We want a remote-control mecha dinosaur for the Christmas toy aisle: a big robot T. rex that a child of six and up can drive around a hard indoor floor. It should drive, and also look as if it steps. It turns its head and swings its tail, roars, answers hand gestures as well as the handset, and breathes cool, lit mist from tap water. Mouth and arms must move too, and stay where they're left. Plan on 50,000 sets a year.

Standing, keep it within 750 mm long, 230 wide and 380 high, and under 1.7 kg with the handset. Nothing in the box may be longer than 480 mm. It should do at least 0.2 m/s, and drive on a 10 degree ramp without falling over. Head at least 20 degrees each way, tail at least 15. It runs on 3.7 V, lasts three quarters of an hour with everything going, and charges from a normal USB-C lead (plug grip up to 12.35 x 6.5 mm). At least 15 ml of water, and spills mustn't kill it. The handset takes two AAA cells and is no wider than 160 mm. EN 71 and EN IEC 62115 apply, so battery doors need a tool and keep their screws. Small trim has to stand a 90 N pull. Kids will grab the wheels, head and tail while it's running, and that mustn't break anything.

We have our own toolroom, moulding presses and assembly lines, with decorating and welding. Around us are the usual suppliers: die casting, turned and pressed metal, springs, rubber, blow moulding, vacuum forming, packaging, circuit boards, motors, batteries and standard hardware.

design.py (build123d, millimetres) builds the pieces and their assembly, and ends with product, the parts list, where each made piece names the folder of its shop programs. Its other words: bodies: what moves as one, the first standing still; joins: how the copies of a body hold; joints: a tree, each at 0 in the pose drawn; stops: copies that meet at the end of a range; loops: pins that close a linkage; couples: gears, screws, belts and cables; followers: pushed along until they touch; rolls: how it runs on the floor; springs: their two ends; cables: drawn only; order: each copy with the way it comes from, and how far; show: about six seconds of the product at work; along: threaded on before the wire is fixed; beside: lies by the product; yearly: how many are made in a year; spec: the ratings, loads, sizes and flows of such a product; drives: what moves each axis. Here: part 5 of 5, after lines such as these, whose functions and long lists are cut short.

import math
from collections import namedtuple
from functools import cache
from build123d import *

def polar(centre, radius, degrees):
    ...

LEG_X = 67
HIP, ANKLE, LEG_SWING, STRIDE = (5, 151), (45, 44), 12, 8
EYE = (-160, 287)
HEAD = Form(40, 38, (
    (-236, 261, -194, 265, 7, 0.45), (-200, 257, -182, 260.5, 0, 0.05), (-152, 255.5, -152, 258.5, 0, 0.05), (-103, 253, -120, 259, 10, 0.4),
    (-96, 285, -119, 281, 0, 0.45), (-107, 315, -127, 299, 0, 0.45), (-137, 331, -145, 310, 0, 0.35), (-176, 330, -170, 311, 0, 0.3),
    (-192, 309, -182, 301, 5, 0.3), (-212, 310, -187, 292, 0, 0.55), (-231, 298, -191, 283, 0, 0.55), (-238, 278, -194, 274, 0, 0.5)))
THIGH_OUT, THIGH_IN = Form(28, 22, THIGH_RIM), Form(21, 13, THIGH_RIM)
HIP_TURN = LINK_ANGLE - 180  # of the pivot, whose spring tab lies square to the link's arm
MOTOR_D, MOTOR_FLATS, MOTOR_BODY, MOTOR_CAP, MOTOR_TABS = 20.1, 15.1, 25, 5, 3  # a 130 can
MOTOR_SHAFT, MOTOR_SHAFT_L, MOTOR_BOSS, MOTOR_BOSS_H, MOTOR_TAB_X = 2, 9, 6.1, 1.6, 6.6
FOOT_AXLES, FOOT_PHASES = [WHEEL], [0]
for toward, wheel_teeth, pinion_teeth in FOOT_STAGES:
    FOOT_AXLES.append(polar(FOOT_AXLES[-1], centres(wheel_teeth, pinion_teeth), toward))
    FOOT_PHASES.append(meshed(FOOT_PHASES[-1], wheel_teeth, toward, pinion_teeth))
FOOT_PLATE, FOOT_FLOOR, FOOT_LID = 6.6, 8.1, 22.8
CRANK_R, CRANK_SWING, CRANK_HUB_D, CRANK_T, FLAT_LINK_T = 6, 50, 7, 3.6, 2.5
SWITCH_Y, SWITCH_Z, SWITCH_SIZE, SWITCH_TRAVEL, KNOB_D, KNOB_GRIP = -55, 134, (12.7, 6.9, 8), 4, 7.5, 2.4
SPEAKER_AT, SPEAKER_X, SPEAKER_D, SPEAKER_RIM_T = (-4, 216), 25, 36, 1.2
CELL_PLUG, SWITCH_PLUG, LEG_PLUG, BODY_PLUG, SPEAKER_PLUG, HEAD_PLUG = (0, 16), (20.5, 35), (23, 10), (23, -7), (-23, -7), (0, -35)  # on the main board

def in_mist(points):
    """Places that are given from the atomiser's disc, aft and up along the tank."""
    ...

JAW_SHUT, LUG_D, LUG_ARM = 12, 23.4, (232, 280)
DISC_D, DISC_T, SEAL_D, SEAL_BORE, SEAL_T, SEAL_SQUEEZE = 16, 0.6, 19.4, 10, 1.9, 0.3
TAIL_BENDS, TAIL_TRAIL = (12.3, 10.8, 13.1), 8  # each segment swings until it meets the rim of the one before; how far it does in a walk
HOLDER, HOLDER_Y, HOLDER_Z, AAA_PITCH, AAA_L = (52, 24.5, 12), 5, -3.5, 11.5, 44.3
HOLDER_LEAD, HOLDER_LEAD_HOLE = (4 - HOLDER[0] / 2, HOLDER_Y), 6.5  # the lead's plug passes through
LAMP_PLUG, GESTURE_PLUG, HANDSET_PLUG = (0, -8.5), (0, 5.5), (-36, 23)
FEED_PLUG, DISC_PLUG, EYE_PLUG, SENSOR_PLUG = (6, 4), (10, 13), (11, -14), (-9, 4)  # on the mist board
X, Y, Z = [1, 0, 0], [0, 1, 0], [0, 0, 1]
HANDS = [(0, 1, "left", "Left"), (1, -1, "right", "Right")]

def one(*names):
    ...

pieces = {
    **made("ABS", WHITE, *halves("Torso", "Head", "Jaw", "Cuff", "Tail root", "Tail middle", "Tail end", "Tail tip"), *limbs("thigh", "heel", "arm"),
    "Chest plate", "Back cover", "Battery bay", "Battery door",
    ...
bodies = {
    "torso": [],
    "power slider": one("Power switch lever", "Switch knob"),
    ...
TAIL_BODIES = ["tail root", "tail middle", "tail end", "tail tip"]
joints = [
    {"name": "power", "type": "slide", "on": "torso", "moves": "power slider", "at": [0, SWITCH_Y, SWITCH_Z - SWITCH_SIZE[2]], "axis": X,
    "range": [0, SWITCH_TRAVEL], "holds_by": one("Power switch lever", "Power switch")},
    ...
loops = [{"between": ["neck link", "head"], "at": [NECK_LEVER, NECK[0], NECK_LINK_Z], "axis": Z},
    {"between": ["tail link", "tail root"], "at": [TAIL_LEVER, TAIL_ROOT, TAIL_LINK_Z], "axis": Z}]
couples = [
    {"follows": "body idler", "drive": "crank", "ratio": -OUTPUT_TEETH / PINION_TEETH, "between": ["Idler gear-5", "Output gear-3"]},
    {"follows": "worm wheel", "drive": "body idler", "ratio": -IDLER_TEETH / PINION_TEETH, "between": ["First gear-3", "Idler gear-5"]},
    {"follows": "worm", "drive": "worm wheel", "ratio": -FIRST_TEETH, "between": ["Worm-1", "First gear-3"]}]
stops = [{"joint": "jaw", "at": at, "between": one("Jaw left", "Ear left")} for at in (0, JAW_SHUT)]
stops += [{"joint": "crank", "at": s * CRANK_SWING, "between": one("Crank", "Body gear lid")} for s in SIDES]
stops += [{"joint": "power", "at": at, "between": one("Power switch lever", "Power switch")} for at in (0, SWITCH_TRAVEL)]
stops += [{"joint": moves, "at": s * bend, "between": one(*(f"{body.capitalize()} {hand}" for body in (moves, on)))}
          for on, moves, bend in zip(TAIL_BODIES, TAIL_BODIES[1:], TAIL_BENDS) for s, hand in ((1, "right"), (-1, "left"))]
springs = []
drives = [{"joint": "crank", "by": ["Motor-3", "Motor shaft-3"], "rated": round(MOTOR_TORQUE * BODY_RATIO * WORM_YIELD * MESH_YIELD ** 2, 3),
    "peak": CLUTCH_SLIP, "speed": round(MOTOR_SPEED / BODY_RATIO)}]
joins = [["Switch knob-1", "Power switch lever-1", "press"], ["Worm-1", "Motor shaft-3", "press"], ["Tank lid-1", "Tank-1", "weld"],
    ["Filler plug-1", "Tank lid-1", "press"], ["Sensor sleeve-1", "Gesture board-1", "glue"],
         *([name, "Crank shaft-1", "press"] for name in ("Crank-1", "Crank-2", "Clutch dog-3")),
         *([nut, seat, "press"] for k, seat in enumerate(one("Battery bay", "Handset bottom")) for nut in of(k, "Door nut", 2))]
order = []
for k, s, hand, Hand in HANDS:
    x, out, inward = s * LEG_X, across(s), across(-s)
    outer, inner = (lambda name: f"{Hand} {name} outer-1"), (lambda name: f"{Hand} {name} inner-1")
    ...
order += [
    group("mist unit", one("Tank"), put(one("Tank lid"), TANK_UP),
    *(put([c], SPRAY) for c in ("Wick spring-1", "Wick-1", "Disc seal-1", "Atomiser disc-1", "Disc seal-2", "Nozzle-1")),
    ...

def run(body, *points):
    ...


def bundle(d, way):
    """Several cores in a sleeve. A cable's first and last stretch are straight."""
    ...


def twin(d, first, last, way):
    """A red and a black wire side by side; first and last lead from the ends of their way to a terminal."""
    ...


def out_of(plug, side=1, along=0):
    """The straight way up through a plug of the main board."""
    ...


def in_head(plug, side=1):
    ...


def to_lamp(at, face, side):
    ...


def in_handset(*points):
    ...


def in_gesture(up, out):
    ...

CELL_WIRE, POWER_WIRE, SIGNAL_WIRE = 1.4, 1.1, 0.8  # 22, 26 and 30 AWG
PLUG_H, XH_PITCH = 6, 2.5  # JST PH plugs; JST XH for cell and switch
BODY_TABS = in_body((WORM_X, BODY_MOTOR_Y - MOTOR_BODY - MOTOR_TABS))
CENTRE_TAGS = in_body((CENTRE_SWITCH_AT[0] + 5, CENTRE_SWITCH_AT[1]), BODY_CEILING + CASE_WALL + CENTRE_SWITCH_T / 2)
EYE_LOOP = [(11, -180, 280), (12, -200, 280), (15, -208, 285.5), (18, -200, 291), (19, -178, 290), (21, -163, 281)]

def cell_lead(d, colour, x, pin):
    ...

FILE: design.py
cables = [
    cell_lead(CELL_WIRE, "red", 10.6, 1), cell_lead(CELL_WIRE, "black", 8.8, 0), cell_lead(SIGNAL_WIRE, "white", 7.2, -1),
    *twin(CELL_WIRE, (XH_PITCH / 2, 0, 0), (2.35, 0, 0),
    run("torso", *out_of(SWITCH_PLUG), (12, 33, 141), (0, 10, 141), (-6, -25, 146), (-4, -47, 150), *((-2.35, SWITCH_Y - 1.2, SWITCH_Z + z) for z in (6, 3.2)))),
    *twin(POWER_WIRE, Y, (MOTOR_TAB_X, 0, 0), run("torso", *out_of(BODY_PLUG, along=-3), (16, -15, 150), (4, -19, 172),
    *(Vector(BODY_TABS) - (0, y, 0) for y in (5, 0)))),
    *twin(SIGNAL_WIRE, Y, (0, 2.54, 0), run("torso", *out_of(BODY_PLUG, along=1), (24, -10, 175), (24, -6, 197), (25, 20, 203), (28, 50, 201),
    *(Vector(CENTRE_TAGS) + (x, 0, 0) for x in (2, 0)))),
    *twin(SIGNAL_WIRE, Y, (0, 1.6, 0), run("torso", *out_of(SPEAKER_PLUG), (-22, -18, 146), (-20, -42, 162), (-21, -36, 184), (-17, -14, 188), (-15.5, -6, 199),
    *((x - SPEAKER_X, SPEAKER_AT[0], SPEAKER_AT[1] - 11) for x in (4.6, 4.1)))),
    # Both leads of the mist board arch over before they come down to it, so that no drop runs along them into a plug
    *bundle(2.6, run("torso", *out_of(HEAD_PLUG), (5, -38, 158), (8, -55, 195)) + run("head", (9, -75, 224), (8, -90, 231.5), (7, -105, 232.5), (9, -111, 250),
    (17, -114, 267), (22.5, -128, 277), (19, -142, 286), (11, -151, 285), *in_head(FEED_PLUG)[::-1])),
    *bundle(1.6, run("head", *(in_gesture(GESTURE_PLUG[1] + up, 1.5) for up in (2, 2.5)), (-3, -106, 238), (-8, -111, 254), (-17, -114, 268), (-22, -128, 277),
    (-19, -142, 285), (-13, -151, 283), *in_head(SENSOR_PLUG)[::-1])),
    *twin(0.5, (2, 0, 0), (0.5, 0, 0), run("head", *in_head(DISC_PLUG), (5, -140, 277), *((0, *p) for p in in_mist([(0, DISC_D / 2 + 8), (0, DISC_D / 2)])))),
    *twin(0.6, (0, 0.5, 0), (0.5, 0, 0), run("torso", *in_handset((*HOLDER_LEAD, HOLDER_Z), (*HOLDER_LEAD, HOLDER_Z + 0.2), (-25.5, 6, -0.7), (-33, 0, -4),
    (-43, -6, -6), (-52, 2, -6), (-48, 11, -5), *((HANDSET_PLUG[0], HANDSET_PLUG[1] - y, -0.5) for y in (6, 2)))))]
for k, s, hand, _ in HANDS:
    x, leg, foot_ = s * LEG_X, f"{hand} leg", f"{hand} foot"
    slack = lambda y: [(s * at, along, up + y) for at, along, up in ((21, 25 + y, 146), (13, 32 + y, 160), (7, 17, 167), (9, 1 - y, 161))]
    through_hip = lambda y: [*slack(y), *((s * at, *polar(HIP, y, HIP_TURN)) for at in (26, 34, 46, LEG_X - 1))]
    tabs = x + FOOT_PLATE - MOTOR_BODY - MOTOR_TABS
    cables += twin(SIGNAL_WIRE, Y, (0, 0.5, 0), run("torso", *out_of(LEG_PLUG, s, 2), *through_hip(2)) + run(leg, *to_lamp(HIP, LEG_X + THIGH_OUT.width, s)))
    cables += twin(POWER_WIRE, Y, (0, 0, MOTOR_TAB_X), run("torso", *out_of(LEG_PLUG, s, -2), *through_hip(-2))
                   + run(leg, *((x + s * out, y, z) for out, y, z in ((7, 4, 143), (5, 6, 131), (-3, 7, 116), (-4, 16, 100), (-4, 20, 84), (-3, 18, 68))))
                   + run(foot_, (x - 7, 14, 46), (x - 19, 8, 30), *((tabs, FOOT_AXLES[4][0] + y, FOOT_AXLES[4][1]) for y in (4, 1))))
    cables += twin(SIGNAL_WIRE, X, (0, 0.5, 0), run("head", *in_head(EYE_PLUG, s), *((s * at, y, z) for at, y, z in EYE_LOOP), *to_lamp(EYE, HEAD.width, s)))


def stride(roll, crank, trail, left, right):
    """A step of the walk: one leg is held back, the head turns and the tail follows."""
    return {"move": {"roll": roll, "crank": crank, "left hip": left, "right hip": right, **{joint: trail * TAIL_TRAIL for joint in TAIL_BODIES[1:]}},
        "seconds": 0.9}


product = {
    "name": "Remote-control mecha dinosaur", "yearly": 50000, "pieces": pieces, "bodies": bodies, "joins": joins, "joints": joints, "stops": stops,
    "loops": loops, "couples": couples, "springs": springs, "drives": drives,
    "followers": [{"joint": "switch lever", "between": ["Centre switch lever-1", "Crank-1"], "toward": -1}],
    "rolls": {"along": [0, -1, 0], "wheels": [[f"{hand} {name}", f"{piece}-{k + 1}"] for k, _, hand, _ in HANDS
    for name, piece in (("wheel", "Tyre"), ("free wheel", "Front tyre"))]},
    "beside": one("Handset bottom"),
    "cables": cables, "order": order,
    "show": [{"light": True, "seconds": 0.3}, stride(50, CRANK_SWING, 1, STRIDE, 0), stride(100, -CRANK_SWING, -1, 0, STRIDE), stride(150, 0, 0, 0, 0),
             {"move": {"jaw": JAW_SHUT, "left shoulder": 70, "right shoulder": 70}, "seconds": 0.8},
             {"move": {"jaw": 0, "left shoulder": 0, "right shoulder": 0}, "seconds": 0.8},
             *({"move": {"roll": roll, "crank": way * CRANK_SWING}, "seconds": 0.55} for roll, way in ((100, 1), (50, -1), (0, 0)))],
    "spec": {"size": [673, None, 335], "grams": 1400, "volts": 3.7, "run_hours": 0.75}}  # the mass is an estimate, with the handset
